We rent cleaning machines to shopping centres, hospitals and airports, and night staff are hard to find.
We need a driverless floor scrubber-dryer that also dust-mops, and that our customers' cleaners can look after.

1. Pick up light litter, scrub and dry in one pass: 2,000 m² an hour on straight runs, with 100 mm of overlap. On dry rounds, dust a strip at least 900 mm wide.
2. Carry 100 L of clean solution. Work 4 hours on a charge at an average draw of 1,100 W.
3. Stay within 1,550 mm long, 1,250 mm wide and 1,600 mm high, and 300 kg empty, for our vans' tail lifts.
4. Climb 5 % ramps with a full tank.
5. Work among the public to IEC 63327. Stop short of a person at full speed on a wet floor with a friction of 0.2.
6. Use our installed docks. Their two sprung contacts stand one above the other, 33 mm apart, with their middle 398 mm above the floor and plus on top. They charge a 25.6 V battery at up to 50 A. Water comes through a G1/2 coupling.
7. Let a cleaner change brushes, empty litter and dirty water, and wash the mop without tools. A dead machine must be pushable.
8. Bear detergent, daily splashing and trolley knocks, indoors at 5 to 40 °C.
9. Volume is 300 a year, planned for five years. The works cost should stay below 12,000 euros.
10. The maker is an established builder of cleaning machines. It forms, machines, welds, coats and assembles metal, and has regular suppliers of castings, forgings, plastics by all common processes, rubber, textiles, wiring and electronics.

## Design

**1. What the floor area asks for**
At 1 m/s, 2,000 m²/h needs 2,000 / 3,600 = 0.556 m of new floor. With 100 mm of overlap the scrubbed path is 660 mm. The machine weighs about 255 kg empty and 355 kg full, or 3,483 N. That full weight is the load case for frame, drives and brakes.

**2. Rollers, because of the litter**
Two discs of about 340 mm would give the width and fit between wheels and castor, but they only push litter along the floor, and what passes them clogs the squeegee. Two counter-rotating 130 mm rollers lift it into a tray behind them. Each is 628 mm long; staggered by 32 mm, they cover 660 mm.

**3. Driven wheels at the back, a castor in front**
A steered drive wheel in the nose saves one gearmotor but adds a steering drive, and a 220 mm wheel does not fit the 135 mm under the nose pedestal. Two driven 220 mm rear wheels steer by their speed difference and let the machine turn on the spot. At 100 rpm they give 1.15 m/s.

**4. One tank inside the other**
With tanks one behind the other, 84 L moving by half the 762 mm tank length would shift 84 × 381 / 765 = 42 kg between castor and driven wheels. I hang the recovery tank in the solution tank, so the two waters' centres lie only about 155 mm apart lengthwise. Its funnel floor drains through a spigot, and its wall has no opening below the clean water.

**5. The mass limit picks the battery**
The run needs 1,100 × 4 = 4,400 Wh. Lead-acid cells at 80 % discharge and 35 Wh/kg would weigh about 157 kg and take the machine past 300 kg. A 25.6 V, 200 Ah lithium iron phosphate pack holds 5,120 Wh in 50 kg.

**6. Deck and squeegee ride on the floor**
- The deck hangs on four 200 mm links, so it stays level. Its actuator's pin lifts at the end of a slot; once lowered, the deck presses by its own weight. The rollers touch after 60 mm of the 80 mm travel, which leaves 20 mm. With new brushes the tray's rails hang 15 mm above the floor, so the bristles must be changed before they have worn by that much.
- The squeegee swings 30° and rolls 7° each way, and two small castors set its height. The rear blade spans 2 × 1,709 × sin 16.25° = 957 mm, against 811 mm over the deck's guards.
- For dry rounds a 1,090 mm mop is clipped under the squeegee.

**7. Force and torque, needed against given**

| Axis | Needed | Given |
|---|---|---|
| Each wheel, starting up a 5 % ramp at 1 m/s² | (174 slope + 104 rolling at 3 % + 355 acceleration) N × 0.11 / 2 = 35 N·m | 43 N·m, 90 peak |
| Each roller, friction 0.2, deck about 35 kg | 343 × 0.2 × 0.065 / 2 = 2.2 N·m | 3.7 N·m |
| Deck lift | 343 × 200 / 76 = 900 N | 1,500 N |
| Squeegee lift, about 14 kg with mop | 137 × 245 / 140 = 240 N | 1,500 N |

The wheel drive is a 500 W motor on a 30:1 gearbox with a spring brake. Both lead screws lock themselves. The rollers' rated torque lasts up to a friction of 0.33; what grippier floors ask has to be measured.

**8. Seeing and stopping**
A safety lidar looks out through a 26 mm slot between platform and hood. The battery stands on spacers above its plane. The nearest hood posts stand 107° from straight ahead, so the front is clear. With 48 % of the weight left on the braked wheels as the machine pitches forward (an estimate), stopping takes 1.15² / (2 × 9.81 × 0.2 × 0.48) + 0.15 × 1.15 = 0.87 m. Adding 0.07 m to the bumper, 0.1 m scanner tolerance and 0.15 m for a foot gives 1.19 m on the level. Down a wet 5 % ramp it is 2.47 m with 42 % left, so the field is 2.5 m, and 1 m up to 0.6 m/s. Lidar, bumper edge and two stop buttons open two contactors in series, and the brakes close.

**9. A ladder frame under the tank**
Two 40 × 60 × 4 steel tubes, 970 mm long, run from tail to nose. With all the weight at mid-span, each sees 1,741 × 765 / 4 = 333 N·m, about 30 MPa. Each wheel has its own axle in two 6205 bearings, so the gearbox carries torque only.

**10. The cost aim picks the shells**
Over 1,500 machines, an injection tool for a tank-sized shell, roughly 150,000 euros, adds 100 euros to each. A rotomould at about a tenth of that adds 10. Both tanks, lid and console are therefore rotomoulded. The cowl is vacuum formed.

**11. Leads and hoses**
The harness drops behind the battery, outside the lidar's view, and runs aft between the rails, tied to staples. It has free loops at deck, hood and lid. Solution flows from tank to strainer, pump, valve and spray bar. Air flows from squeegee to recovery tank, vacuum motor and exhaust.

**Making**
- Frame: S235 tube and laser-cut plate, welded and powder coated. Flat blanks with few folds keep fixtures simple.
- Deck: stainless 304 sheet, because it works in detergent; the side guards are powder-coated S235. Roller bearings are sealed.
- Tanks, lid, console: HDPE, 5 to 6 mm walls, with generous radii so that the powder fills the corners.
- Cowl and wheel covers: formed ABS, trimmed and painted.
- Small covers and front panels: injection moulded at 2.5 to 3 mm, with draft.
- Shafts, housings and hubs: turned.
- Bought: gearmotors, actuators, battery, sensors, brushes, castors, vacuum motor, pump and fittings.

**Assembly**
1. Weld and coat the frame; fit castor, actuators, gearmotors, axles, pump and lidar.
2. Bolt on the solution tank, lower the recovery tank in, then fit vacuum motor, drain, handle and console.
3. Fit electronics plate and battery; lay the harness.
4. Fit hood, nose and side trims.
5. Hang the deck, then fit squeegee mount, wheels, squeegee, mop, tray and lid.

**Service without tools**
- Brushes: two knurled screws and an unhooked spring free the guard, and two thumb screws the idler door; the roller slides out through a 135 mm doorway.
- Litter tray: one thumb screw.
- Dirty water: ball valve and hose at the rear.
- Mop pad: peels off hook tape.
- Dead machine: a lever under the push handle's bar cuts the drives first, and frees both brakes only while it is held. With a release that locks open, a full machine would run away on a 5 % ramp, 174 N against 104 N of drag. The grip that the lever asks for is to be tested.

**Check against the brief**
- Area rate: met, 0.56 × 1.15 × 3,600 = 2,320 m²/h. Litter pick-up and drying: to be tested.
- Dusting width: met, 1,090 mm.
- Solution, 100 L: set by the filler's lip and float valve; to be tested by filling. Weak spot: the recovery tank's full switch trips at an estimated 84 L, so a run can end with clean water left. Whether that will do has to be asked of the buyer; if not, the recovery tank must grow by 16 L.
- Run time: met at 1,100 W with a new battery, 5,120 / 1,100 = 4.7 h; at 86 % of its capacity it gives just 4 h, so its maker must state its ageing. Rollers (2 × 2.2 × 105 = 460 W), vacuum motor (500 W) and rolling (120 W) take 1,080 W before losses and electronics, so the real average must be worked out, then tested.
- Size: met with the squeegee centred, 1,370 × 1,094 × 1,438 mm with mop and beacon. The mop sets the width.
- Mass: met by estimate, 255 kg; to be weighed.
- Ramp: met for torque. Wet grip is to be tested: a steady climb needs 278 N of at least 334 N at a friction of 0.2, so starts must be gentle.
- Stopping on a wet floor: met by calculation on the level, going forward, 1.19 m in a 2.5 m field; to be tested. Not shown down a ramp while scrubbing: the lowered deck takes 343 × 390 / 765 = 175 N, 5 % of the weight, off the driven wheels, and the squeegee takes more. Their load must be weighed in that state; below 42 %, the speed on ramps must drop. At full speed down a wet 5 % ramp the skid alone is 1.15² / (2 × 9.81 × (0.2 × 0.48 − 0.05)) = 1.47 m and the whole path 1.47 + 0.17 + 0.32 = 1.96 m. The 48 % is an estimate; at 42 % the path would be 1.15² / (2 × 9.81 × (0.2 × 0.42 − 0.05)) + 0.17 + 0.32 = 2.47 m. The lidar's field is therefore 2.5 m, where 1.3 m would do on the level, and 1 m up to 0.6 m/s, as 0.6² / 0.667 + 0.15 × 0.6 + 0.32 = 0.95 m. Missed in reverse: there is no contact edge at the back. Reversing is held to 0.1 m/s, but the machine can still pin someone against a wall, so before release a contact edge must run across the back, behind the mop, which would otherwise touch first. The edge must give 0.1² / 0.667 + 0.15 × 0.1 = 0.03 m, and has 1,550 − 1,370 = 180 mm of length to fit in. Fixed to the frame, it can't stay behind the mop: when the squeegee swings by 30°, the mop's rounded corner moves back by 455 × sin 30° − 220 × (1 − cos 30°) = 198 mm. The edge must therefore swing with the squeegee. Its mount, its lead and how the squeegee still comes off by hand have to be worked out, and its give over the stopping path is to be tested. The model doesn't have this edge yet.
- IEC 63327: to be tested. Turning on the spot swings the mop's ends outside the lidar's view, where only sonars and cameras look: a safe turning speed or contact edges there must be worked out.
- Dock: met for charging, contact strips at 398 mm, 33 mm apart, plus on top; G1/2 coupling on the left flank, but where the docks' own coupling sits is still to be learnt from the buyer.
- Tool-free jobs: met. Pushing by hand: brakes release, but a deck left down drags along; the effort is to be tested.
- Detergent, splashing, knocks and temperature: to be tested.
- Works cost: not costed; a priced parts list must be set against the 12,000 euros before release. Rotomoulded shells, the formed cowl and flat laser-cut blanks serve it. Long blanks have their edges brushed by hand, which costs labour.

design.py (build123d, millimetres) builds the pieces and their assembly, and ends with product, the parts list, where each made piece names the folder of its shop programs. Its other words: bodies: what moves as one, the first standing still; joins: how the copies of a body hold; joints: a tree, each at 0 in the pose drawn; stops: copies that meet at the end of a range; loops: pins that close a linkage; couples: gears, screws, belts and cables; rolls: how it runs on the floor; springs: their two ends; cables: drawn only; order: each copy with the way it comes from, and how far; show: about six seconds of the product at work; along: threaded on before the wire is fixed; carries: the load of its use; yearly: how many are made in a year; spec: the ratings, loads, sizes and flows of such a product; drives: what moves each axis; tools: tool points with their payload. Part 1 of 6:

FILE: design.py
"""Driverless floor scrubber-dryer, in dust-mop mode. x forward, y left, z up; the origin lies on the floor under the rear axle."""
import math
from functools import cache

from build123d import *


SIDES = (-1, 1)  # right, left
X, Y, Z = Vector(1, 0, 0), Vector(0, 1, 0), Vector(0, 0, 1)
UPWARD = (Align.CENTER, Align.CENTER, Align.MIN)


def polar(radius, degrees):
    return radius * math.cos(math.radians(degrees)), radius * math.sin(math.radians(degrees))


def flank(y):
    """The plane of a side outline (x, z) at that y; it faces right."""
    return Plane.XZ.offset(-y)


def facing(point, normal, x_dir=None):
    """A place whose z points along the normal."""
    return Plane(point, x_dir=x_dir, z_dir=normal).location


def sloped(x, z, degrees, y=0):
    """A plane across the machine that looks forward, raised by that angle; its x is the machine's y."""
    return Plane((x, y, z), x_dir=Y, z_dir=Vector(*polar(1, degrees)).rotate(Axis.X, 90))


# ---- Sizes. An outline is a list of corners, (u, v) or (u, v, radius). A relief is the outline of its flat face, and how far each side slopes out.

# Solution tank
HALF = 305  # half the body's width
TANK_WALL, SHELL_WALL, SKIN, MOULD_WALL = 6, 5, 3, 2.5  # tanks, lid and console, hood, small mouldings
TANK_FLOOR, TANK_REAR, TANK_BACK, TANK_FRONT, TANK_STEP, TANK_TOP = 315, -200, -130, 562, 130, 1210
TOP_SLOPE, TOP_RUN, FRONT_LEAN, FRONT_RUN = 5, 345, 1.2, 822  # the top falls forward from the step, the front leans forward
TANK_EDGE, WIDE_RIM, RIM, ROOT, SEAM = 10, 20, 15, 7, 4
GROOVE_Y, RECESS_Y, CHANNEL_Y, POCKET_Y = 270, 285, 258, 252
TOP = Plane(Location((TANK_STEP, 0, TANK_TOP), (0, TOP_SLOPE, 0)))
FRONT = sloped(TANK_FRONT, TANK_FLOOR, -FRONT_LEAN)


def on_top(along, above=0):
    point = TOP.from_local_coords((along, 0, above))
    return point.X, point.Z


TANK_BROW = FRONT.from_local_coords((0, FRONT_RUN, 0))
TANK_SIDE = [(TANK_REAR, TANK_FLOOR, 20), (TANK_FRONT, TANK_FLOOR, 14), (TANK_BROW.X, TANK_BROW.Z, 20), (*on_top(TOP_RUN), 80), (TANK_STEP, TANK_TOP, 14),
             (TANK_STEP, 1098, 70), (-62, 905, 40), (TANK_BACK, 885, 20), (TANK_BACK, 757, 14), (-178, 725, 30), (TANK_REAR, 610, 200)]
GROOVE_FLOOR = [(-300, 807), (308, 701, 90), (417, 422, 10), (388, 422, 10), (267, 673, 90), (-300, 762)], [66, 62, 20, 46, 54, 10]
RECESS_FLOOR = [(-140, 503, 45), (84, 470, 55), (144, 342, 150), (161, 200, 10), (-140, 200, 10)], [76, 50, 50, 10, 26]
CHANNEL_FLOOR = [(484, 602, 12), (514, 602, 12), (522, 1300, 12), (474, 1300, 12), (474, 975, 16), (491, 945, 36)], [23, 24, 10, 27, 27, 27]  # for a spray wand
POCKET_FLOOR = [(412, 240, 10), (485, 240, 10), (464, 352, 14), (412, 352, 14)], [10, 30, 26, 38]
CLIP_X, CLIP_Z, CLIP_H = 507, 1042, 38
FIELDS, FIELD = ((413, 1105), (308, 352)), (30, 36, 1.5)  # small sunk fields in the flanks: x, z; length, height, depth

# Recovery tank, ports and vacuum motor
WELL = (170, 294, 480, 40)  # opening in the tank's top: middle, length, width, corner
RIM_OVER, RIM_SEAT, RIM_H, GASKET_H = 14, 2, 24, 8  # the rim lies on a flat seal
RIM_CLIP_ALONG, RIM_CLIP_Y, RIM_CLIP_W = (100, 240), 269, 40
RECOVERY_FLOOR, FLOOR_FALL, SPIGOT_AT, SPIGOT_D, SPIGOT_END, SPIGOT_HOLE = 340, 7, (252, 90), 50, 268, 60  # the floor is a funnel; its spigot passes down through the solution tank
FLUTES = ((80, 56, 40), (64, 40, 25))  # in the wide and the narrow walls, against the vacuum: mouth, crest, depth
MOUTH, BIN_GAP = (220, 400, 50), 4
BIN_REAR = on_top(WELL[0])[0] - WELL[1] / 2 + BIN_GAP
PORT_Z, PORT_Y, PORT_D, PORT_OUT, SEAL_D, SEAL_FLANGE = 1164, 95, 40, 42, 48, 3
DRAIN_Z, DRAIN_SKEW, DRAIN_RUN, ELBOW_R, PIPE_STAPLE = 216, 9, 460, 35, (46, 50.5, 4, 20)  # the pipe runs aft under the frame, and a little to the left
FULL_Z, DIRTY_Z = 628, 1090  # 100 L of solution stand at the filler's lip; 84 L of dirty water trip the full switch
FILLER_Y, FILLER_Z, FILLER_OUT, FILLER_D, FILL_VALVE_X = 85, 540, 62, 60, 480
HOSE_BORE, HOSE_WALL, HOSE_BEND, HOSE_TOP, FORK_Y, HOSE_FORK = 38, 3, 60, 930, 140, (49, 45, 6, 9)  # drain hose; its fork: width, depth, rod, bend
VACUUM_D, VACUUM_L, MOUNT_H, MOTOR_PLATE_T, MOTOR_PLATE_BOLTS = 145, 166, 20, 6, (112, 32)
VACUUM_LUGS, EXHAUST_AT, EXHAUST_OUT = [(0, -84), (84, 18), (-84, 18)], (-131, 50), 72  # one buffer above the fan, two below its axis
BALL_D, BALL_AT = 50, 30
OUTLET, GAUGE, SMALL_HOSE = (-55, -112), (325, 30), 18
TANK_BOLT_X, TANK_BOLT_Y, PAD_W = (-110, 110, 330), 238, 50
LARGE_BOSS, SMALL_BOSS = (36, 5, 20), (28, SEAM, 18)  # closed polyethylene bosses round M8 and M6 inserts, spin-welded into the tank: flange, its height, body
HANDLE_D, HANDLE_Y, HANDLE_FOOT, HANDLE_TOP, HANDLE_BEND, HANDLE_BOLT_Z = 25, 207, 355, 835, 50, (380, 500)
HANDLE_X, HANDLE_SLEEVE, HANDLE_POST_X = -236, (12, 26), (-250, -206, -110)  # the posts stand on the frame: rear edge, front edge, toe
RIVET_NUT = (6, 9, 12)  # M4, in the mouldings' walls: body, countersunk head, bulb

# Lid
LID_HEIGHT, LID_SKIRT, LID_GAP, LID_EDGE, LID_FRONT = 64, 20, 5, 8, 581
LID_PROFILE = [on_top(-180, LID_GAP), (*on_top(TOP_RUN + 1, LID_GAP), 85), (LID_FRONT, 1142), (LID_FRONT, 1208), (*on_top(TOP_RUN + 70, LID_HEIGHT), 30), on_top(-180, LID_HEIGHT)]
LID_ROOM = RIM_H + GASKET_H - 3  # the gasket is squeezed by 3
PLINTH, PLINTH_TOP, PLINTH_UNDER, PLINTH_DRAFT = (192, 330, 132, 30), 1326, 1292, 15
OVER_CONSOLE = [(-200, 1100), (TANK_STEP + 1, 1100), (TANK_STEP + 1, PLINTH_UNDER, 8), (-200, PLINTH_UNDER)]  # the plinth reaches back over the console
BEACON_X, BEACON_D, BEACON_H = 216, 94, 112
ANTENNA, POD, RADIO_Z = TOP.offset(LID_HEIGHT).location * Pos(368, 0), (62, 58, 58), 35.4
HINGE_ALONG, HINGE_Y, HINGE_UP, LID_SWING = (60, 170, 280), HALF + 9, 16, 100
LATCH_X, LATCH_Z, LATCH_OFF, LATCH_PAD, LATCH_SCREWS_AT, LATCH_SWING = 499, 1148, 18, (38, 18), 14, 60  # a rubber draw latch in the wand channel
STRAP_D, STRAP_L, STRAP_BALL, KEEPER_Z, KEEPER_HOLES = 11, 49, 19, 1106, (9, 22)

# Rear console
CONSOLE_FRONT, CONSOLE_TOP = TANK_STEP - SEAM, 1280
CONSOLE_SIDE = [(CONSOLE_FRONT, CONSOLE_TOP, 10), (CONSOLE_FRONT, 1100, 66), (-64, 909, 36), (-116, 893, 14), (-142, 975, 30), (-82, 1071, 150), (-76, 1240, 40), (-45, CONSOLE_TOP, 25)]
CONSOLE_BEVEL_Z, CONSOLE_EDGE = 1222, 8
HEAD_HALF, HEAD_FLOOR, HEAD_BACK, DASH_SLOPE = 175, 1000, -370, 52
HEAD_TIP = (-384, 1126)
HEAD_BROW = tuple(a + b for a, b in zip(HEAD_TIP, polar(185, DASH_SLOPE)))
HEAD_SIDE = [(-40, 1196), (-40, HEAD_FLOOR), (-238, HEAD_FLOOR, 30), (HEAD_BACK, 1113, 14), (HEAD_BACK, HEAD_TIP[1] + (HEAD_BACK - HEAD_TIP[0]) * math.tan(math.radians(DASH_SLOPE)), 14), (*HEAD_BROW, 40), (-248, 1322, 26), (-170, 1290, 60), (-120, 1196, 20)]
POD_Y, HEAD_POD_Y = 340, 212
POD_FACE = [(21, 1124, 14), (-104, 993, 14), (-46, 958, 14), (86, 1090, 14)], [16, 12, 8, 22]
HEAD_POD_FACE = [(-252, 1240, 14), (-341, 1129, 14), (-289, 1083, 14), (-168, 1205, 14)], [14, 11, 18, 24]
POD_WINDOW, HEAD_POD_WINDOW = (-10, 1041, 46, 160, 52), (-254, 1167, 50, 108, 54)  # x, z, slant, length, width
SIDE_LENS, AERIAL = (70, 1157), (-8, -218)
SCREEN, SCREEN_Y, STOP_Y, SWITCH_AT = (190, 118), -40, 115, (-56, -8, 36)
CONSOLE_BOLT_Y, CONSOLE_BOLT_Z, GUIDE_L, CONSOLE_FOOT_Y, CONSOLE_ENTRY_X, HARNESS_X, HARNESS_Y = (222, 262), 1180, 200, 240, -200, -178, 28
SERVICE, SERVICE_OPENING, SERVICE_BOLTS = (320, 146), (272, 106), (298, 110)  # cover under the head
RELEASE_Y, LEVER_HALF = -50, 12  # the brake lever under the push handle's bar, beside the suction hose; half its width

# Front hood
HOOD_FOOT, COWL_REAR, COWL_X, CROWN, BEVEL_SLOPE, CREASE = 353, 586, 824, 2000, 0.8, 30
COWL_MIDDLE = [(400, 200), (878, 200), (878, 455, 130), (COWL_X, 560, 260), (COWL_X, 965, 300), (792, 1078, 85), (400, 1313)]
COWL_EDGE = [(400, 200), (778, 200), (767, 1030, 95), (400, 1215)]  # where the bevels meet the flanks
PANEL, BOND = 4, 0.1  # side panels, glue line
LOWER_PANEL = [(-160, HOOD_FOOT), (160, HOOD_FOOT), (158, 440, 150), (131, 560, 300), (96, 842, 18), (-96, 842, 18), (-131, 560, 300), (-158, 440, 150)]
CAMERA_PULL = 16  # the camera panel leaves its mould the way that the upper camera looks
CAMERA_FRONT = [(-65, -184, 15), (65, -184, 15), (111, -101, 80), (131, 186, 12), (-131, 186, 12), (-111, -101, 80)]  # seen that way
CAMERA_SIDE = [(550, 850), (835, 850), (835, 965, 100), (794, 1106, 28), (550, 1246)]
CAMERA_FLAT, CAMERA_BAR, DOME = 88, (92, 26, 24), (738, 1142, 36)
MOULD_FILLET, FIELD_FILLET, CAMERA_RIM, CAMERA_CREASE = 1.5, 2, 2, 8  # radii: a moulding's inside corners, the sunk fields' floors, the panel's rim, its chamfers
LEVEL_STRIP, UPRIGHT_STRIP = (172, 926, 104, 18), (708, 232, 14)  # y, z, length, width; z, length, width
DOCK_Z, DOCK, DOCK_STRIP, DOCK_PITCH = 398, (148, 84), (116, 16), 33
DOCK_STUD_Y, DOCK_STUD_HEAD, DOCK_BOSS_D, DOCK_CLAMP, SOCKET_BOLTS = 38, 8, 12, (124, 52, 4), (80, 50)
SOCKET_BODY, SOCKET_PLAY = (64, 76, 8), 0.5  # the charging socket, and its room a side in the panel
HATCH_X, HATCH_Z, HATCH, HATCH_RISE, MAGNET_AT = 670, 669, (108, 132), 9, ((-33, -52), (33, 52))
HOOD_POST_X, HOOD_POST_Y, HOOD_POST_D, HOOD_BLOCK, HOOD_SCREW_UP = (620, 745), 283, 16, (165, 36, 20), 12
HOOD_OPENING, HOOD_HOOK, HOOD_SEAL = 268, 25, (280, 790, 14, 14)  # the frame's half opening, and how far it drops behind the electronics plate; the seal's inner y and height, width, thickness
HOOD_PLAY, SEAM_STRIP = 0.6, (20, 400, 560)  # between frame and plate; the strip's lap, foot, length

# Nose and trims
NOSE_X, NOSE_SIDE_X, NOSE_FRONT_Y, NOSE_SEAM = 876, 778, 197, 540
NOSE_FOOT, PLATFORM_REAR, PLATFORM_TOP, PLATFORM_BAND, PLATE, TRIM = 55, 566, 327, 23, 3, 2
NOSE_PLAN = [(NOSE_SEAM, -HALF), (NOSE_SIDE_X, -HALF), (NOSE_X, -NOSE_FRONT_Y), (NOSE_X, NOSE_FRONT_Y), (NOSE_SIDE_X, HALF), (NOSE_SEAM, HALF)]
NOSE_IN = PLATE + 0.2  # the cover lies inside the platform's band
TRIM_REAR, TRIM_FOOT, TRIM_TOP, TAB, TAB_HOLE = -184, 238, 300, (40, 28), 18
TRIM_PLAN = [(TRIM_REAR, 230), (TRIM_REAR, 287), (160, 287), (200, HALF), (380, HALF), (420, 272), (475, 272), (505, HALF), (NOSE_SEAM - 1, HALF)]
TRIM_TABS = [(-140, 287), (90, 287), (290, HALF), (447, 272)]
WHEEL_ARCH = [(66, TRIM_FOOT - 3, 110), (106, 172, 4)]
SONAR_Z, SONAR_LOW_Z, SONAR, SONAR_SIDE_X, SONAR_FRONT_Y, SONAR_REAR = 263, 184, (60, 30), 657, 104, (-115, 268)
SONAR_TAIL, TONGUE = (63, 218), (98, 194)  # y, z: two sonars look back from a tongue of the rear trim
BUMPER_H, BUMPER_OUT, BUMPER_REAR, EDGE_LEAD_Y = 30, 25, 644, 108
LIDAR_X, LIDAR_PITCH = 830, 46
RISER_HOLE = (591, 138, 34, 82)  # the harness rises behind the battery, in the quarter that the lidar does not scan

# Frame
RAIL, RAIL_Y, RAIL_TOP, RAIL_REAR, RAIL_FRONT = (40, 60, 4), 200, 304, -175, 795
RAIL_FOOT = RAIL_TOP - RAIL[1]
CROSS_X = (-155, 190, 370, 700, 775)
FLOOR_T, HANGER_T, LUG_T, FORK_T, FORK_GAP = 6, 8, 6, 4, 21
BACKING, BACKING_X, BACKING_Z = (370, 110), 864, 113  # the plate that takes a knock on the bumper
STAPLE, STAPLE_Y, CLINCH_D = (56, 33, 4, 6), 156, 6.4  # width, depth, rod, bend
HANGER_Y = RAIL_Y + RAIL[0] / 2
BATTERY, BATTERY_X, BATTERY_UP, BATTERY_SPACER_D = (190, 522, 262), 703, 30, 16  # it stands on spacers, above the lidar's plane
BATTERY_FEET = [(x, s * y) for x, y in ((630, 160), (759, 236)) for s in SIDES]  # the rear ones lie in the lidar's blind quarter, the front ones in line with the hood's posts
POLE_X, POLE_Y, CHARGE_X, CHARGE_Y = 724, 200, 782, (-54, -20, 20, 54)  # the charge port has two plus and two minus studs
BATTERY_TOP = PLATFORM_TOP + BATTERY_UP + BATTERY[2]

# Wheels
WHEEL_D, TYRE_IN, TYRE_W, RIM_D = 220, 254, 54, 190
AXLE_Z = WHEEL_D / 2
HOUSING_Y = HANGER_Y + HANGER_T
FLANGE_D, FLANGE_PCD, PILOT_D, BEARING_PITCH, BRAKE_REACH = 112, 92, 62, 35, 72
WEB_IN, WEB_OUT, BOSS_OUT, HUB_KEYWAY = 290, 302, 320, 15.8
COVER_RIM, COVER_PCD, COVER_BOLTS, COVER_SEAM = 314, 180, 8, (43, 68, 8, 0.4)  # the upright seam: from, to, the ball that cuts it, depth
AXLE_KEYS = [(200, 20, 6, 6, 28), (305, 25, 8, 7, 25)]  # y, shaft, width, height, length: DIN 6885
CASTOR_X, CASTOR_TRAIL, CASTOR_D, CASTOR_W, CASTOR_H, CASTOR_BOLTS = 765, 30, 100, 60, 135, (80, 60)

# Brush deck, about the middle between the rollers' axes
DECK_X, DECK_Z, DECK_HALF, DECK_T = 375, 125, 335, 4
ROLLER_X, ROLLER_D, ROLLER_L, ROLLER_STAGGER = 70, 130, 628, 32  # staggered, they scrub 660
DOORWAY, DOOR_SCREWS_AT, DOOR_PINS_AT = 135, [(-8, 62), (-156, 16)], [(-5, 42), (-152, -8)]  # each roller slides out sideways once its guard and idler door are taken off by hand
HOOD_HALF, HOOD_TOP, HOOD_FLAT = 142, 73, 110
BELT_SPAN, BELT_RISE, BELT_TEETH, BELT_W, PULLEY_Z = 130, 25, (48, 16), 9, 5  # HTD 5M, 425 long
MOTOR_AT = (ROLLER_X + polar(BELT_SPAN, BELT_RISE)[0], polar(BELT_SPAN, BELT_RISE)[1])
MOTOR_BOLTS, BELT_TAKE_UP, HOUSING_PCD, BELT_GUARD, GUARD_BOSSES = 50, 4, 56, (9, 32), [(95, 38), (95, -38)]
POSTS_AT = [(-146, 45), (229, 45)], [(-146, 45), (84, 70)]  # right, left
POST_L, GUARD_OUT, SKIRT_FLOAT, SPRING_X, SPRING_Z = 37, 42.5, 25, 12, (-35, 45)
GUARD_HALF, GUARD_RAIL, GUARD_FOOT, SKIRT_FOOT, SKIRT_T = 260, (20, 35, 2), -25, -65, 4
GUARD_END, SKIRT_START, SKIRT_BOLT_X = (GUARD_HALF, 122), (-211, -GUARD_HALF), ((-190, 0, 190), (-190, -45, 100))  # right, left; the left guard ends ahead of the tray
BAR_X, BAR_BOLT_Y, SPRAY_AT, HOOD_TAIL = 234, (-270, -90, 90, 270), (156, -30), 12
TRAY_X, TRAY_FLOOR, TRAY_TOP, TRAY_LIP, TRAY_PLAY, TRAY_RAIL = (-230, -136), -47, -4, -28, 2, (20, 3)  # it slides out to the left on two angles
TRAY_BOLT, TRAY_HANDLE, DOUBLER = (197, 9), (64, 32, 6, 9), (208, 60, 3)
LINK_L, LINK_Y, PIVOT_X, PIVOT_Z, LINK_PITCH, LINK_RISE, TORSION_AT = 200, 108, 650, 195, 55, 30, 45
GUSSET = (115, 50)  # length, width
LINK_SEAT_Y = LINK_Y + LUG_T + 1.6  # a bush's flange, and play
LINK_ANGLE = math.degrees(math.asin(LINK_RISE / LINK_L))
LUG_X = PIVOT_X - polar(LINK_L, LINK_ANGLE)[0]
ACTUATOR_Z, ACTUATOR_SHUT, DECK_OUT, SQUEEGEE_OUT, EYE_OFF = 270, 205, 46, 22, 20
DECK_SLOT, SQUEEGEE_SLOT = 14, 16  # the actuators lift at the ends of slots, so that deck and squeegee ride on the floor by their weight
DECK_EYE, SQUEEGEE_EYE = CROSS_X[2] + RAIL[0] / 2 + EYE_OFF, CROSS_X[1] - RAIL[0] / 2 - EYE_OFF

# Squeegee and mop. Gimbal, yoke, carrier and beam are sized as they work, level and with the swing pin upright; over the mop they stand raised about the trunnion
TRUNNION_X, SWING_X, GIMBAL_Z, GIMBAL, GIMBAL_REAR, GIMBAL_PLAY, RAISED_BY = -120, -160, 130, (95, 50), 35, 1.6, 9
YOKE_X, YOKE_W, STOP_PIN_R, SWING, ROLL_STOP_Y, ROLL, SPRING_POST, THRUST_T = -211, 96, 26, 30, 34, 7, (-328, 0, 40), 2.5
CARRIER_W, SWING_SPRING = 108, (24, 4)  # the spring's outside and wire
ROLL_PIN_D, ROLL_BOSS, ROLL_BUSH = 20, (32, 44), (23, 15, 30, 1.5)  # boss: diameter, length; bush: diameter, length, flange and its thickness
TILT = Pos(TRUNNION_X, 0, GIMBAL_Z) * Rot(0, RAISED_BY, 0) * Pos(-TRUNNION_X, 0, -GIMBAL_Z)
BEAM_X, BEAM_R, BEAM_HALF, BEAM, BEAM_TOP = -394, 1680, 16.25, (50, 25), 54
BLADE_T, BAND_T, BAND_Z, BAND_BOLTS = 4, 2, (24, 53), (-14, -10, -6, -2, 2, 6, 10, 14)
KNOB_Y, STUB_D, STUB_Z, END_BLOCK = 80, 38, (16, 99), (49.5, 24, 25)  # the stub reaches down to the water
END_X, END_Y, END_FOOT, END_BOLT_Y, END_ROLLER, THUMB_AT = (-376, -268), 484, 16, (432, 458), (-288, 470, 84), (-364, 28)
SUPPORT_X = -320  # two castors in the carrier, just ahead of the front blade, bear the squeegee's weight and the suction
SUPPORT_D, SUPPORT_W, SUPPORT_TRAIL, BLADE_GIVE = 35, 16, 14, 2  # their stems screw up and down to set how far the blades bend
RAISED = TILT * Pos(0, 0, -BLADE_GIVE)
MOP_X, MOP, MOP_PAD, MOP_BOARD, MOP_CHAMFER, MOP_CLIP_X, MOP_BOLTS = -365, (210, 1090, 90), 8, 15, 7, -328, 50
MOP_TAPE, MOP_TAPE_PITCH = (50, 900, 1), 110  # hook and loop

# Electronics, on a plate on the tank's front: middle (y, up), size, sockets
PLATE_SIZE, PLATE_T, PLATE_UP, PLATE_OFF, PLATE_BOLTS, SOCKET_DEPTH = (510, 470), 5, 545, 15, (480, 440), 6
UNITS = {"computer": ((-125, 690), (180, 130, 56), 14), "traction": ((-153, 540), (150, 105, 42), 8), "brush": ((153, 540), (150, 105, 42), 8), "safety": ((0, 540), (146, 96, 70), 18),
         "contactor": ((44, 385), (72, 58, 68), 5), "second contactor": ((122, 385), (72, 58, 68), 5), "fuse": ((205, 385), (80, 36, 34), 2), "converter": ((-205, 385), (64, 74, 32), 2),
         "fuse block": ((-80, 385), (165, 56, 34), 8), "diode": ((12, 690), (70, 80, 32), 2), "precharge": ((228, 680), (32, 50, 18), 2)}
BOARD_AT, BOARD, BOARD_HOLES, BOARD_OFF = (130, 695), (140, 100, 1.6), (130, 90), 8
BOARD_PLUGS = {"supply": (-48, -41), "deck lift": (-22, -41), "squeegee lift": (6, -41), "pump": (30, -41), "valve": (50, -41), "bus": (-6, 42), "enable": (-48, -17), "level": (-28, 42), "full": (-46, 42), "lights": (30, 42), "beacon": (50, 42)}
PLUMBING = {"pump": ((300, -70), (64, 130, 56)), "valve": ((315, 90), (40, 54, 52))}
TAIL_STUD_Z, TAIL_STUD_PITCH, STRAINER_IN, STRAINER_OUT, COCK_X = 274, 40, 226, 208, -238  # the strainer hangs on the frame's tail: its ports' heights, its drain cock


# ---- Ways of modelling

def grown(corners, grow, share=1):
    """The corners with their sides moved outward, by one size or by one for each side; the radii follow by that share."""
    points = [Vector(c[0], c[1]) for c in corners]
    grow = grow if isinstance(grow, list) else [grow] * len(corners)
    sense = math.copysign(1, sum(a.cross(b).Z for a, b in zip(points, points[1:] + points[:1])))
    ways = [(b - a).normalized() for a, b in zip(points, points[1:] + points[:1])]
    moved = []
    for k, corner in enumerate(corners):
        sine = ways[k - 1].cross(ways[k]).Z
        point = points[k] + (ways[k - 1] * grow[k] - ways[k] * grow[k - 1]) * (sense / sine)
        moved.append((point.X, point.Y, *(max(r + share * (grow[k] + grow[k - 1]) / 2 * sense * math.copysign(1, sine), 0) for r in corner[2:])))
    return moved


def rounding(point, before, after, radius):
    """Start, middle and end of the arc that rounds a corner."""
    half = math.radians(before.get_angle(after)) / 2
    return point - before * radius * math.tan(half), point + (after - before).normalized() * radius * (1 / math.cos(half) - 1), point + after * radius * math.tan(half)


def outline(corners, grow=0):
    """The face inside rounded corners."""
    corners = grown(corners, grow)
    points = [Vector(c[0], c[1]) for c in corners]
    ways = [(b - a).normalized() for a, b in zip(points, points[1:] + points[:1])]
    bends, edges = [rounding(points[k], ways[k - 1], ways[k], c[2] if len(c) > 2 else 0) for k, c in enumerate(corners)], []
    for bend, following, way in zip(bends, bends[1:] + bends[:1], ways):
        assert (following[0] - bend[2]).dot(way) > -1e-6, f"the radii at {bend[1]} overlap"
        if (bend[0] - bend[2]).length > 1e-6:
            edges.append(Edge.make_three_point_arc(*bend))
        if (bend[2] - following[0]).length > 1e-6:
            edges.append(Edge.make_line(bend[2], following[0]))
    face = Face(Wire(edges))
    return face if face.normal_at().Z > 0 else -face


def four_corners(length, width, radius=0, at=(0, 0)):
    return [(at[0] + u * length / 2, at[1] + v * width / 2, radius) for u, v in ((-1, -1), (1, -1), (1, 1), (-1, 1))]


def oblong(length, width, radius=0, at=(0, 0), grow=0):
    return outline(four_corners(length, width, radius, at), grow)


def oval(length, width, at=(0, 0)):
    return oblong(length, width, width / 2, at)


def disc(diameter, at=(0, 0)):
    return Pos(*at) * Face(Wire.make_circle(diameter / 2))


def hull(a, ra, b, rb):
    """Two circles and the tangents between them."""
    a, b = Vector(*a), Vector(*b)
    way = (b - a).normalized()
    out = [way.rotate(Axis.Z, s * math.degrees(math.acos((ra - rb) / (b - a).length))) for s in SIDES]
    return Face(Wire([Edge.make_line(a + out[0] * ra, b + out[0] * rb), Edge.make_three_point_arc(b + out[0] * rb, b + way * rb, b + out[1] * rb),
                      Edge.make_line(b + out[1] * rb, a + out[1] * ra), Edge.make_three_point_arc(a + out[1] * ra, a - way * ra, a + out[0] * ra)]))


def offset_path(path, by):
    """An open line of corners, moved to its left."""
    points = [Vector(p[0], p[1]) for p in path]
    lefts = [Z.cross((b - a).normalized()) for a, b in zip(points, points[1:])]
    return [tuple(p + (m + n) * (by / (1 + m.dot(n))))[:2] for p, m, n in zip(points, lefts[:1] + lefts, lefts + lefts[-1:])]


def bent(path, thickness, radius):
    """The section of a sheet that lies to the left of the path, with bends of that inside radius."""
    points = [Vector(*p) for p in path]
    turns = [0, *((b - a).cross(c - b).Z for a, b, c in zip(points, points[1:], points[2:])), 0]
    near = [(*p, radius + thickness * (t > 0) if t else 0) for p, t in zip(path, turns)]
    far = [(*p, radius + thickness * (t < 0) if t else 0) for p, t in zip(offset_path(path, thickness), turns)]
    return outline(near + far[::-1])


def prism(plane, face, length):
    """A face laid on a plane and drawn along its normal."""
    return Solid.extrude(plane * face, plane.z_dir * length)


def across(face, half):
    """A side outline drawn through the machine, half to each side."""
    return prism(flank(half), face, 2 * half)


def flange(point, normal, width, leg, drop, thickness, radius):
    """A square bend whose outer edge passes through the point: one leg level and inward, the other hanging down."""
    inward = -Vector(normal).normalized()
    return prism(Plane(point, x_dir=inward, z_dir=inward.cross(Z)).offset(-width / 2), bent([(leg, 0), (0, 0), (0, -drop)], thickness, radius), width)


def mesa(plane, relief, height, grow=0, sink=0):
    """A boss or pocket with sloped sides that stands on the plane. grow offsets all its surfaces; sink continues its foot behind the plane."""
    face, runs = relief
    way, shifts = math.copysign(1, height), [grow * math.tan(math.atan2(abs(height), run) / 2) for run in runs]
    foot, top = (plane.offset(rise + way * grow) * outline(corners, shifts) for rise, corners in ((0, grown(face, runs, 0.4)), (height, face)))
    solid = Solid.make_loft([foot.outer_wire(), top.outer_wire()], ruled=True)
    return solid.fuse(Solid.extrude(foot, plane.z_dir * -way * sink)) if sink else solid


def drafted(z, face, height, degrees=1):
    """A face at that height, drawn up or down with its sides leaning inward."""
    face = Pos(0, 0, z) * (face if height > 0 else -face)
    return Solid.extrude_taper(face, Z * height, degrees)


def lying(shape, test):
    """The edges whose ends and middle pass the test."""
    return [e for e in shape.edges() if all(test(e @ t) for t in (0, 0.5, 1))]


def at_y(shape, y):
    return lying(shape, lambda p: abs(abs(p.Y) - y) < 1e-4)


def at_z(shape, z):
    return lying(shape, lambda p: abs(p.Z - z) < 1e-4)


def both_sides(shape):
    return [shape, shape.mirror(Plane.XZ)]


def grid(pitch_x, pitch_y, at=(0, 0)):
    return [(at[0] + u * pitch_x / 2, at[1] + v * pitch_y / 2) for u in SIDES for v in SIDES]


def ring(pitch_circle, count, start=0):
    return [polar(pitch_circle / 2, start + 360 * k / count) for k in range(count)]


def drill(places, diameter, depth, above=0):
    """Holes in the part that is being built, from each place down its z."""
    add([Solid.make_cylinder(diameter / 2, depth + above, Plane(p if isinstance(p, Location) else Pos(*p)).offset(-depth)) for p in places], mode=Mode.SUBTRACT)


def nut_holes(places, wall):
    """Countersunk holes for rivet nuts in the part that is being built."""
    body, head, bulb = RIVET_NUT
    drill(places, body, wall + 1, 1)
    add([Solid.make_cone(body / 2, head / 2 + 1, (head - body) / 2 + 1, Plane(p).offset((body - head) / 2)) for p in places], mode=Mode.SUBTRACT)


def barrel(steps, mode=Mode.ADD):
    """Cylinders along z in the part that is being built: diameter, from, to."""
    for diameter, low, high in steps:
        add(Solid.make_cylinder(diameter / 2, high - low, Plane.XY.offset(low)), mode=mode)


def rout(openings, way=None):
    """Openings through a wall of the part that is being built: plane, face, depth. way: where the cutter comes from, if not square to the wall."""
    for plane, face, depth in openings:
        step = plane.z_dir if way is None else way / way.dot(plane.z_dir)
        add(Solid.extrude(Pos(step * 2) * (plane * face), step * -(depth + 2)), mode=Mode.SUBTRACT)


def flat(face, thickness, holes=()):
    """A flat blank on z = 0, less its holes."""
    with BuildPart() as blank:
        with BuildSketch():
            add(face)
            for hole in holes:
                add(hole, mode=Mode.SUBTRACT)
        extrude(amount=thickness)
    return blank.part


def bent_line(corners, radius):
    """A line through corners in space, with bends of that radius."""
    points = [Vector(c) for c in corners]
    ways = [(b - a).normalized() for a, b in zip(points, points[1:])]
    bends = [rounding(point, before, after, radius) for point, before, after in zip(points[1:], ways, ways[1:])]
    stops = [points[0], *(p for start, middle, end in bends for p in (start, end)), points[-1]]
    return Wire([Edge.make_line(a, b) for a, b in zip(stops[::2], stops[1::2])] + [Edge.make_three_point_arc(*bend) for bend in bends])


def box_tube(width, height, wall, length):
    return flat(oblong(width, height, wall + 1), length, [oblong(width, height, wall + 1, grow=-wall)])


def tube(diameter, wall, length):
    return flat(disc(diameter), length, [disc(diameter - 2 * wall)])


# ---- Places of the fittings on the mouldings

TANK_BOLTS = [facing((x, s * TANK_BOLT_Y, TANK_FLOOR - LARGE_BOSS[1]), -Z) for s in SIDES for x in TANK_BOLT_X]
HANDLE_BOLTS = [facing((HANDLE_X, s * HANGER_Y, z), Y * s) for s in SIDES for z in HANDLE_BOLT_Z]
PLATE_SEATS = [FRONT.location * Pos(*p, SMALL_BOSS[1]) for p in grid(*PLATE_BOLTS, (0, PLATE_UP))]
CONSOLE_BOLTS = [facing((CONSOLE_FRONT, s * y, CONSOLE_BOLT_Z), -X) for s in SIDES for y in CONSOLE_BOLT_Y]
MOTOR_PLATE = facing((TANK_STEP - SMALL_BOSS[1], PORT_Y, PORT_Z), -X, Y)
MOTOR_PLATE_SEATS = [MOTOR_PLATE * Pos(*p) for p in grid(*MOTOR_PLATE_BOLTS)]
VACUUM = MOTOR_PLATE * Pos(0, 0, MOTOR_PLATE_T + MOUNT_H)
VACUUM_SEATS = [VACUUM * Pos(*p, -MOUNT_H) for p in VACUUM_LUGS]
SMALL_SEATS = PLATE_SEATS + CONSOLE_BOLTS + MOTOR_PLATE_SEATS
PORTS = [facing((TANK_STEP, s * PORT_Y, PORT_Z), -X, Y) for s in SIDES]
ELBOW = Pos(*SPIGOT_AT, DRAIN_Z) * Rot(0, 0, -DRAIN_SKEW)
PIPE_START, DRAIN = (ELBOW * facing((-run, 0, 0), -X, Y) for run in (ELBOW_R + 2, DRAIN_RUN))
SPIGOT_SEAT = facing((*SPIGOT_AT, TANK_FLOOR), -Z)
BIN_PORTS = [facing((BIN_REAR, s * PORT_Y, PORT_Z), -X, Y) for s in SIDES]
RIM_CLIPS = [TOP.location * Pos(along, s * RIM_CLIP_Y) * Rot(0, 0, 90 - 90 * s) for s in SIDES for along in RIM_CLIP_ALONG]
EXHAUST = (VACUUM * Pos(*EXHAUST_AT, EXHAUST_OUT)).position
FILLER, FILL_VALVE = facing((TANK_REAR, FILLER_Y, FILLER_Z), -X, Z), facing((FILL_VALVE_X, HALF, FULL_Z + 20), Y, Z)
BREATHER = facing((TANK_STEP, -170, CONSOLE_BOLT_Z), -X)
FORK_BACK = HANDLE_X - (HANDLE_D + HOSE_FORK[2]) / 2
OUTLET_SEAT, GAUGE_SEAT = (facing((*at, TANK_FLOOR), -Z) for at in (OUTLET, GAUGE))
CLIP_SEAT = facing((CLIP_X, -CHANNEL_Y, CLIP_Z), -Y, X)
LATCH_PIVOT, KEEPER = facing((LATCH_X, -CHANNEL_Y - LATCH_OFF, LATCH_Z), -Y, X), facing((LATCH_X, -CHANNEL_Y, KEEPER_Z), -Y, X)
KEEPER_SCREWS = [KEEPER * Pos(0, up) for up in KEEPER_HOLES]
LID_NOSE = [Vector(x, -CHANNEL_Y - 5, z) for x, z, *r in LID_PROFILE[1:3]]  # the lid's underside over the channel
LATCH_BRACKET = facing(LID_NOSE[0] + (LID_NOSE[1] - LID_NOSE[0]) * 0.28, Y.cross(LID_NOSE[1] - LID_NOSE[0]), LID_NOSE[1] - LID_NOSE[0])
BRACKET_SCREWS = [LATCH_BRACKET * Pos(s * 9, 17) for s in SIDES]
LATCH_SCREWS = [LATCH_PIVOT * Pos(s * LATCH_SCREWS_AT, 0, 5 + PLATE - LATCH_OFF) for s in SIDES]
HINGES = [TOP.location * Pos(x, HINGE_Y, HINGE_UP) for x in HINGE_ALONG]
TANK_LEAF = facing((0, HALF - HINGE_Y, -40), Y, X)  # the leaves, seen from the knuckle
LID_LEAF = facing((0, HALF - HINGE_Y - 22, LID_SKIRT - HINGE_UP + 22), Y + Z, X)
TANK_LEAF_SCREWS, LID_LEAF_SCREWS = ([hinge * leaf * Pos(s * 18, 0) for hinge in HINGES for s in SIDES] for leaf in (TANK_LEAF, LID_LEAF))
BEACON = Pos(BEACON_X, 0, PLINTH_TOP)
BEACON_SCREWS = [BEACON * Pos(*p) for p in ring(BEACON_D + 14, 2)]
ANTENNA_SCREWS = [ANTENNA * Pos(0, s * 38) for s in SIDES]
LID_GLAND, CONSOLE_GLAND = TOP.location * Pos(sum(HINGE_ALONG[:2]) / 2, HINGE_Y, HINGE_UP) * LID_LEAF, facing((96, HALF, 1200), Y, X)  # the lid's leads cross beside its hinges
FULL_SWITCH = TOP.location * facing((WELL[0], 0, LID_ROOM), -Z, X)


def window_places(window, y):
    return [facing((window[0], s * y, window[1]), Y * s, Vector(*polar(1, window[2])).rotate(Axis.X, 90)) for s in SIDES]


POD_CAMERAS, HEAD_CAMERAS = window_places(POD_WINDOW, POD_Y), window_places(HEAD_POD_WINDOW, HEAD_POD_Y)
SERVICE_SEAT = next(facing((a + b) / 2, (b - a).cross(Y), Y) for a, b in [[Vector(x, 0, z) for x, z, r in HEAD_SIDE[2:4]]])
SERVICE_SCREWS = [SERVICE_SEAT * Pos(*p) for p in grid(*SERVICE_BOLTS)]
TAIL_CAMERA = SERVICE_SEAT * Pos(0, 0, PANEL)  # the camera looks back and down, over the squeegee
BRAKE_RELEASE, LEVER_BOLTS = Pos(HANDLE_X, RELEASE_Y, HANDLE_TOP), [(s * 17, -26) for s in SIDES]
CAMERA_SCREWS = [place * Pos(s * (window[3] / 2 - 7), 0) for places, window in ((POD_CAMERAS, POD_WINDOW), (HEAD_CAMERAS + [TAIL_CAMERA], HEAD_POD_WINDOW)) for place in places for s in SIDES]
SIDE_LENSES = [facing((SIDE_LENS[0], s * HALF, SIDE_LENS[1]), Y * s) for s in SIDES]
DASH = sloped((HEAD_TIP[0] + HEAD_BROW[0]) / 2, (HEAD_TIP[1] + HEAD_BROW[1]) / 2, DASH_SLOPE + 90)
SCREEN_SEAT = DASH.location * Pos(SCREEN_Y, 0)
SCREEN_SCREWS = [SCREEN_SEAT * Pos(*p) for p in grid(SCREEN[0] + 22, SCREEN[1] - 20)]
STOPS = [DASH.location * Pos(STOP_Y, SWITCH_AT[0]), facing((HATCH_X, HALF, 980), Y)]
RESET, KEY_SWITCH = (DASH.location * Pos(STOP_Y, at) for at in SWITCH_AT[1:])
CONSOLE_FEET = [facing(a + (b - a) * 0.72, (b - a).cross(Y), Y) for s in SIDES for a, b in [[Vector(x, s * CONSOLE_FOOT_Y, z) for x, z, r in CONSOLE_SIDE[1:3]]]]
AERIAL_SEAT = Pos(*AERIAL, CONSOLE_TOP)

# Holes in the mouldings: places, diameter, depth, and how far above the place they begin
TANK_HOLES = [*[(seats, body, height + TANK_WALL + 1, 0) for seats, (flange_d, height, body) in ((TANK_BOLTS, LARGE_BOSS), (SMALL_SEATS, SMALL_BOSS))],
              (PORTS, SEAL_D, TANK_WALL + 4, 4), ([FILLER, FILL_VALVE], PORT_D, TANK_WALL + 4, 4), ([SPIGOT_SEAT], SPIGOT_HOLE, TANK_WALL + 1, 1),
              ([OUTLET_SEAT, GAUGE_SEAT], 20, TANK_WALL + 1, 1), ([BREATHER], 8, TANK_WALL + 1, 1)]
RECOVERY_HOLES = [(BIN_PORTS, SEAL_D, TANK_WALL + 1, 1), ([facing((*SPIGOT_AT, SPIGOT_END), -Z)], 36, TANK_WALL + 4, 1)]
LID_HOLES = [([BEACON, ANTENNA], 12, SHELL_WALL + 1, 1), ([LID_GLAND, FULL_SWITCH], 20, SHELL_WALL + 1, 1)]  # leads
CONSOLE_HOLES = [([p * Rot(180, 0, 0) for p in CONSOLE_BOLTS], 9.5, SHELL_WALL + 1, 1), ([p * Pos(0, 0, GUIDE_L + 4) for p in CONSOLE_BOLTS], 16.2, 10, 4),  # screws, and the tubes that lead to them
                 (CAMERA_SCREWS[:-2], 1.7, SHELL_WALL + 1, 1), (SIDE_LENSES + [AERIAL_SEAT], 18.5, SHELL_WALL + 1, 1),
                 ([STOPS[0], RESET, KEY_SWITCH], 22.3, SHELL_WALL + 1, 1), (CONSOLE_FEET, 8, SHELL_WALL + 1, 1), ([CONSOLE_GLAND], 20, SHELL_WALL + 1, 1),
                 ([facing((x, y, HEAD_FLOOR), -Z) for x, y in ((CONSOLE_ENTRY_X, -PORT_Y), (CONSOLE_ENTRY_X, EXHAUST.Y), (CONSOLE_ENTRY_X, PORT_Y), (HARNESS_X, HARNESS_Y))], 48, SHELL_WALL + 1, 1)]  # suction, exhaust, cooling air, harness
TANK_NUTS = TANK_LEAF_SCREWS + [CLIP_SEAT] + KEEPER_SCREWS + RIM_CLIPS
LID_NUTS, CONSOLE_NUTS = LID_LEAF_SCREWS + BEACON_SCREWS + ANTENNA_SCREWS + BRACKET_SCREWS, SCREEN_SCREWS + SERVICE_SCREWS


# ---- Rotomoulded tanks, lid and console

def rounded_slab(corners, half, edge, inset):
    """A side outline drawn through the machine, with its rims rounded."""
    slab = across(outline(corners, -inset), half - inset)
    return slab.fillet(edge - inset, at_y(slab, half - inset))


def creases(shape, test=lambda p: True):
    """The edges at which two faces meet at an angle."""
    sides = {}
    for face in shape.faces():
        for edge in face.edges():
            sides.setdefault(edge, []).append(face.normal_at(edge @ 0.5))
    return [e for e, normals in sides.items() if len(normals) == 2 and normals[0].get_angle(normals[1]) > 3 and test(e @ 0.5)]


@cache
def tank_form(inset=0):
    """The solution tank's outside, or with inset its inside."""
    with BuildPart() as tank:
        add(across(oblong(860, 960, at=(190, 780)), HALF - inset))
        within = lambda p: -235 < p.X < 615 and 305 < p.Z < 1255
        for relief, floor, sides, rim in ((GROOVE_FLOOR, GROOVE_Y, 2, WIDE_RIM), (RECESS_FLOOR, RECESS_Y, 2, WIDE_RIM), (POCKET_FLOOR, POCKET_Y, 2, RIM), (CHANNEL_FLOOR, CHANNEL_Y, 1, RIM)):
            add(both_sides(mesa(flank(-HALF), relief, floor - HALF, inset, 20))[:sides], mode=Mode.SUBTRACT)
            fillet(creases(tank.part, lambda p: within(p) and abs(p.Y) > HALF - inset - 0.1), rim - inset)
        fillet(creases(tank.part, within), ROOT + inset)
        add(across(outline(TANK_SIDE, -inset), HALF + 5), mode=Mode.INTERSECT)
        fillet(creases(tank.part), TANK_EDGE - inset)
        for at in FIELDS:
            add(both_sides(mesa(flank(-HALF), (four_corners(*FIELD[:2], 4, at), [4] * 4), -FIELD[2], inset, 2)), mode=Mode.SUBTRACT)
    return tank.part


def well(grow=0):
    return oblong(*WELL[1:], at=(WELL[0], 0), grow=grow)


def tank_openings():
    return [(TOP, well(), TANK_WALL + 1)]


def make_solution_tank():
    with BuildPart() as tank:
        add(tank_form())
        add(tank_form(TANK_WALL), mode=Mode.SUBTRACT)
        rout(tank_openings())
        for holes in TANK_HOLES:
            drill(*holes)
        nut_holes(TANK_NUTS, TANK_WALL)
    return tank.part


@cache
def recovery_form(inset=0):
    """A fluted bin that hangs in the solution tank by its rim, and lifts out. Its wall has no opening under the solution."""
    corners = []
    for k in range(4):
        (mouth, crest, depth), out, along = FLUTES[k % 2], WELL[1 + k % 2] / 2 - BIN_GAP, WELL[2 - k % 2] / 2 - BIN_GAP
        wall = [(out, -mouth / 2, 16), (out - depth, -crest / 2, 10), (out - depth, crest / 2, 10), (out, mouth / 2, 16), (out, along, WELL[3] - BIN_GAP)]
        corners += [(*tuple(Vector(u, v).rotate(Axis.Z, 90 * k) + X * on_top(WELL[0])[0])[:2], radius) for u, v, radius in wall]
    apex, reach, spigot, seat = RECOVERY_FLOOR + inset / math.cos(math.radians(FLOOR_FALL)), WELL[2], SPIGOT_D / 2 - inset, RIM_SEAT + inset
    floor = [(spigot, apex + spigot * math.tan(math.radians(FLOOR_FALL)), 4 + inset), (reach, apex + reach * math.tan(math.radians(FLOOR_FALL)))]
    with BuildPart() as bin_:
        with BuildPart(mode=Mode.PRIVATE) as funnel:
            with BuildSketch(Plane.XZ):
                add(outline([(0, SPIGOT_END + inset), (spigot, SPIGOT_END + inset, 9 - inset), *floor, (reach, TANK_TOP + 30), (0, TANK_TOP + 30)]))
            revolve()
        with BuildSketch(Plane.XY.offset(SPIGOT_END - 10)):
            add(outline(corners, -inset))
        extrude(amount=TANK_TOP)
        add(Pos(*SPIGOT_AT) * funnel.part, mode=Mode.INTERSECT)
        fillet(creases(bin_.part, lambda p: p.Z < FULL_Z), 12 - inset)
        split(bisect_by=TOP.offset(RIM_H / 2), keep=Keep.BOTTOM)
        add(prism(TOP.offset(seat), well(RIM_OVER - inset), RIM_H - seat - inset))
        root = [e for e in creases(bin_.part) if abs(TOP.to_local_coords(e @ 0.5).Z - seat) < 1e-3 and well().is_inside(TOP.to_local_coords(e @ 0.5) - Z * seat)]
        fillet(root, 4 + inset)
        fillet(creases(bin_.part), TANK_EDGE - inset)
    return bin_.part


def recovery_openings():
    return [(TOP.offset(RIM_H), oblong(*MOUTH, at=(WELL[0], 0)), TANK_WALL + 1)]


def make_recovery_tank():
    with BuildPart() as bin_:
        add(recovery_form())
        add(recovery_form(TANK_WALL), mode=Mode.SUBTRACT)
        rout(recovery_openings())
        for holes in RECOVERY_HOLES:
            drill(*holes)
    return bin_.part


def make_rim_clip():
    """About its screw; it holds the empty recovery tank down in the solution."""
    wall = WELL[2] / 2 + RIM_OVER + 1 - RIM_CLIP_Y
    with BuildPart() as clip:
        add(prism(Plane.YZ.offset(-RIM_CLIP_W / 2), bent([(wall - 19, RIM_H), (wall, RIM_H), (wall, 0), (14, 0)], TRIM, TRIM), RIM_CLIP_W))
        drill([(0, 0, TRIM)], 4.5, TRIM)
    return clip.part


def make_motor_plate():
    """Carries the vacuum motor's three buffers; the port passes through it."""
    return flat(outline([(-96, 32, 8), (-96, -10, 12), (-14, -96, 12), (14, -96, 12), (96, -10, 12), (96, 32, 8), (50, 32, 10), (30, 46, 10), (-30, 46, 10), (-50, 32, 10)]), MOTOR_PLATE_T,
                [disc(SEAL_D + 14), *[disc(6.6, p) for p in grid(*MOTOR_PLATE_BOLTS)], *[disc(6, p) for p in VACUUM_LUGS]])


def lid_room(inset=0):
    """The hollow under the lid, for the recovery tank's rim."""
    room = grown(four_corners(WELL[1] + 200, WELL[2], WELL[3], (WELL[0] - 100, 0)), RIM_OVER + 3), [2 * (LID_ROOM - LID_GAP)] * 4
    hollow = mesa(TOP.offset(2 * LID_GAP - LID_ROOM), room, 2 * (LID_ROOM - LID_GAP), inset)
    return hollow.fillet(ROOT + inset, lying(hollow, lambda p: TOP.to_local_coords(p).Z > LID_ROOM - 1))

@cache
def lid_form(inset=0):
    section = [(-HALF, -100), (HALF, -100), (HALF, LID_SKIRT, 14), (HALF - 160, LID_SKIRT + 160), (160 - HALF, LID_SKIRT + 160), (-HALF, LID_SKIRT, 14)]
    with BuildPart() as lid:
        add(across(outline(LID_PROFILE, -inset), HALF + 5))
        with BuildPart(mode=Mode.PRIVATE) as plinth:
            with BuildSketch(Plane.XY.offset(PLINTH_TOP - inset)):
                add(oblong(*PLINTH[1:], at=(PLINTH[0], 0), grow=-inset * math.tan(math.radians(45 - PLINTH_DRAFT / 2))))
            extrude(amount=-78, taper=-PLINTH_DRAFT)
            fillet(at_z(plinth, PLINTH_TOP - inset), LID_EDGE - inset)
        add(plinth.part)
        fillet(creases(lid.part, lambda p: abs(p.Y) < 100 and 0 < p.X < 420), 4 + inset)
        add(lid_room(inset), mode=Mode.SUBTRACT)
        fillet(creases(lid.part, lambda p: abs(p.Y) < HALF and 0 < p.X + 30 < LID_FRONT), RIM - inset)
        add(prism(Plane(TOP.origin - TOP.x_dir * 200, x_dir=Y, z_dir=TOP.x_dir), outline(section, -inset), 750), mode=Mode.INTERSECT)
        for s in SIDES:  # the front corners follow the cowl's bevels
            split(bisect_by=Plane((LID_FRONT, s * HALF, 1162), z_dir=(0.28, s * 0.6, 0.75)).offset(-inset), keep=Keep.BOTTOM)
        add(across(outline(OVER_CONSOLE, inset), HALF + 5), mode=Mode.SUBTRACT)
        fillet(creases(lid.part), LID_EDGE - inset)
    return lid.part


def make_lid():
    with BuildPart() as lid:
        add(lid_form())
        add(lid_form(SHELL_WALL), mode=Mode.SUBTRACT)
        for holes in LID_HOLES:
            drill(*holes)
        nut_holes(LID_NUTS, SHELL_WALL)
    return lid.part


def make_latch_bracket():
    """An angle under the lid; its pad hangs upright in the wand channel, and takes the latch. It is drawn about its heel"""
    seen = lambda place: (LATCH_BRACKET.inverse() * place).position
    pad = [seen(LATCH_PIVOT * Pos(u * LATCH_PAD[0] / 2, v * LATCH_PAD[1] / 2)) for u, v in ((1, 1), (1, -1), (-1, -1), (-1, 1))]
    with BuildPart() as bracket:
        add(prism(Plane.YZ.offset(-40), bent([(0, 60), (0, 0), (32, 0)], PLATE, PLATE), 80))
        add(across(outline([(-16, -1), (16, -1), (16, 7), *[(p.X, p.Z, 2) for p in pad], (-16, 7)]), 40), mode=Mode.INTERSECT)
        drill([seen(p) + Z * PLATE for p in BRACKET_SCREWS], 4.5, PLATE)
        drill([LATCH_BRACKET.inverse() * p for p in LATCH_SCREWS], 4, PLATE)
    return bracket.part


@cache
def console_form(inset=0):
    bevel = [(-HALF, 800), (HALF, 800), (HALF, CONSOLE_BEVEL_Z, 20), (HALF - 80, CONSOLE_BEVEL_Z + 80), (80 - HALF, CONSOLE_BEVEL_Z + 80), (-HALF, CONSOLE_BEVEL_Z, 20)]
    with BuildPart() as console:
        add(across(outline(CONSOLE_SIDE, -inset), HALF + 5))
        add(prism(Plane.YZ.offset(-200), outline(bevel, -inset), 400), mode=Mode.INTERSECT)
        fillet(creases(console.part), CONSOLE_EDGE - inset)
        add(rounded_slab(HEAD_SIDE, HEAD_HALF, 12, inset))
        fillet(creases(console.part), 4 + inset)
        for relief, root, top in ((POD_FACE, HALF, POD_Y), (HEAD_POD_FACE, HEAD_HALF, HEAD_POD_Y)):
            pod = mesa(flank(-root), relief, top - root, -inset, 2)
            add(both_sides(pod.fillet(CONSOLE_EDGE - inset, at_y(pod, top - inset))))
        fillet(creases(console.part), 4 + inset)
    return console.part


def console_openings():
    return [*[(Plane(place), oblong(window[3] - 28, window[4] - 12, 6), SHELL_WALL + 1) for places, window in ((POD_CAMERAS, POD_WINDOW), (HEAD_CAMERAS, HEAD_POD_WINDOW)) for place in places],
            (Plane(SCREEN_SEAT), oblong(*SCREEN, 6), SHELL_WALL + 1),
            (Plane.YZ.offset(CONSOLE_FRONT), oblong(404, 182, 20, at=(0, PORT_Z + 10)), 26)]  # the vacuum motor and its ports reach in here


def service_opening():
    return Plane(SERVICE_SEAT), oblong(*SERVICE_OPENING, 12), SHELL_WALL + 1


def make_console():
    with BuildPart() as console:
        add(console_form())
        add(console_form(SHELL_WALL), mode=Mode.SUBTRACT)
        rout([service_opening()], -X)
        rout(console_openings())
        for holes in CONSOLE_HOLES:
            drill(*holes)
        nut_holes(CONSOLE_NUTS, SHELL_WALL)
    return console.part


def make_service_cover():
    """Gives access to the console's hoses and plugs. Its slots let in the air that the vacuum motor's cooling fan blows out through its own hose"""
    window = oblong(HEAD_POD_WINDOW[3] - 28, HEAD_POD_WINDOW[4] - 12, 6)
    slots = [oval(60, 6, (-100, 13 * k)) for k in range(-3, 4)] + [oval(110, 6, (0, s * 39)) for s in SIDES]
    screws = [disc(4.5, p) for p in grid(*SERVICE_BOLTS)] + [disc(1.7, plan(SERVICE_SEAT.inverse() * p)) for p in CAMERA_SCREWS[-2:]]
    return flat(oblong(*SERVICE, 10), PANEL, [window, *slots, *screws])


def make_guide_tube():
    """Leads a console screw and the driver to their seat"""
    return tube(16, 1.5, GUIDE_L)


# ---- Front hood

@cache
def cowl_form(inset=0):
    """The solid that the cowl is drawn over: a crowned front and top between two bevels."""
    reach, lean, axis = HALF + 20, math.hypot(1, BEVEL_SLOPE), Axis((COWL_X - CROWN, 0, 0), Z)
    with BuildPart() as cowl:
        add(Solid.revolve(Plane.XZ * outline(COWL_MIDDLE, -inset), 36, axis).rotate(axis, -18))
        rings = [flank(y) * outline(COWL_EDGE, [0, g, g, 0]) for y in (-reach, -100, 100, reach) for g in [(HALF - abs(y)) * BEVEL_SLOPE - inset * lean]]
        add(Solid.make_loft([r.outer_wire() for r in rings], ruled=True), mode=Mode.INTERSECT)
        fillet(creases(cowl.part, lambda p: 150 < abs(p.Y) < reach - 5 and p.X > 450 and p.Z > 210), CREASE - inset)
    return cowl.part


def on_crown(y, z, inset=0):
    """A place on the cowl's upright front."""
    angle = math.degrees(math.asin(y / CROWN))
    return Pos(COWL_X - CROWN, 0, z) * Rot(0, 0, angle) * facing((CROWN - inset, 0, 0), X, Y)


AHEAD = Plane.YZ.offset(NOSE_X + 20)
LEVEL_STRIPS = [on_crown(s * LEVEL_STRIP[0], LEVEL_STRIP[1], SKIN + 1.15) for s in SIDES]
UPRIGHT_SEAT = on_crown(0, UPRIGHT_STRIP[0], -BOND + 0.05) * Rot(0, 0, 90)
DOME_LEAD = Pos(DOME[0], 0, DOME[1] - 22)
HATCH_SEAT = facing((HATCH_X, -HALF, HATCH_Z), -Y, X)
HOOD_POSTS = [Pos(x, s * HOOD_POST_Y, PLATFORM_TOP) for s in SIDES for x in HOOD_POST_X]


def cowl_windows():
    behind_lower = grown([(y, max(z, HOOD_FOOT + 8), *(r or (26,))) for y, z, *r in LOWER_PANEL], [-4, -16, -16, -16, -8, -16, -16, -16], 0.5)
    behind_cameras = [(-50, 895, 15), (50, 895, 15), (80, 960, 60), (80, 1082, 15), (-80, 1082, 15), (-80, 960, 60)]
    return [outline(behind_lower), outline(behind_cameras), *[oval(LEVEL_STRIP[2] + 2, LEVEL_STRIP[3] + 1, (s * LEVEL_STRIP[0], LEVEL_STRIP[1])) for s in SIDES]]
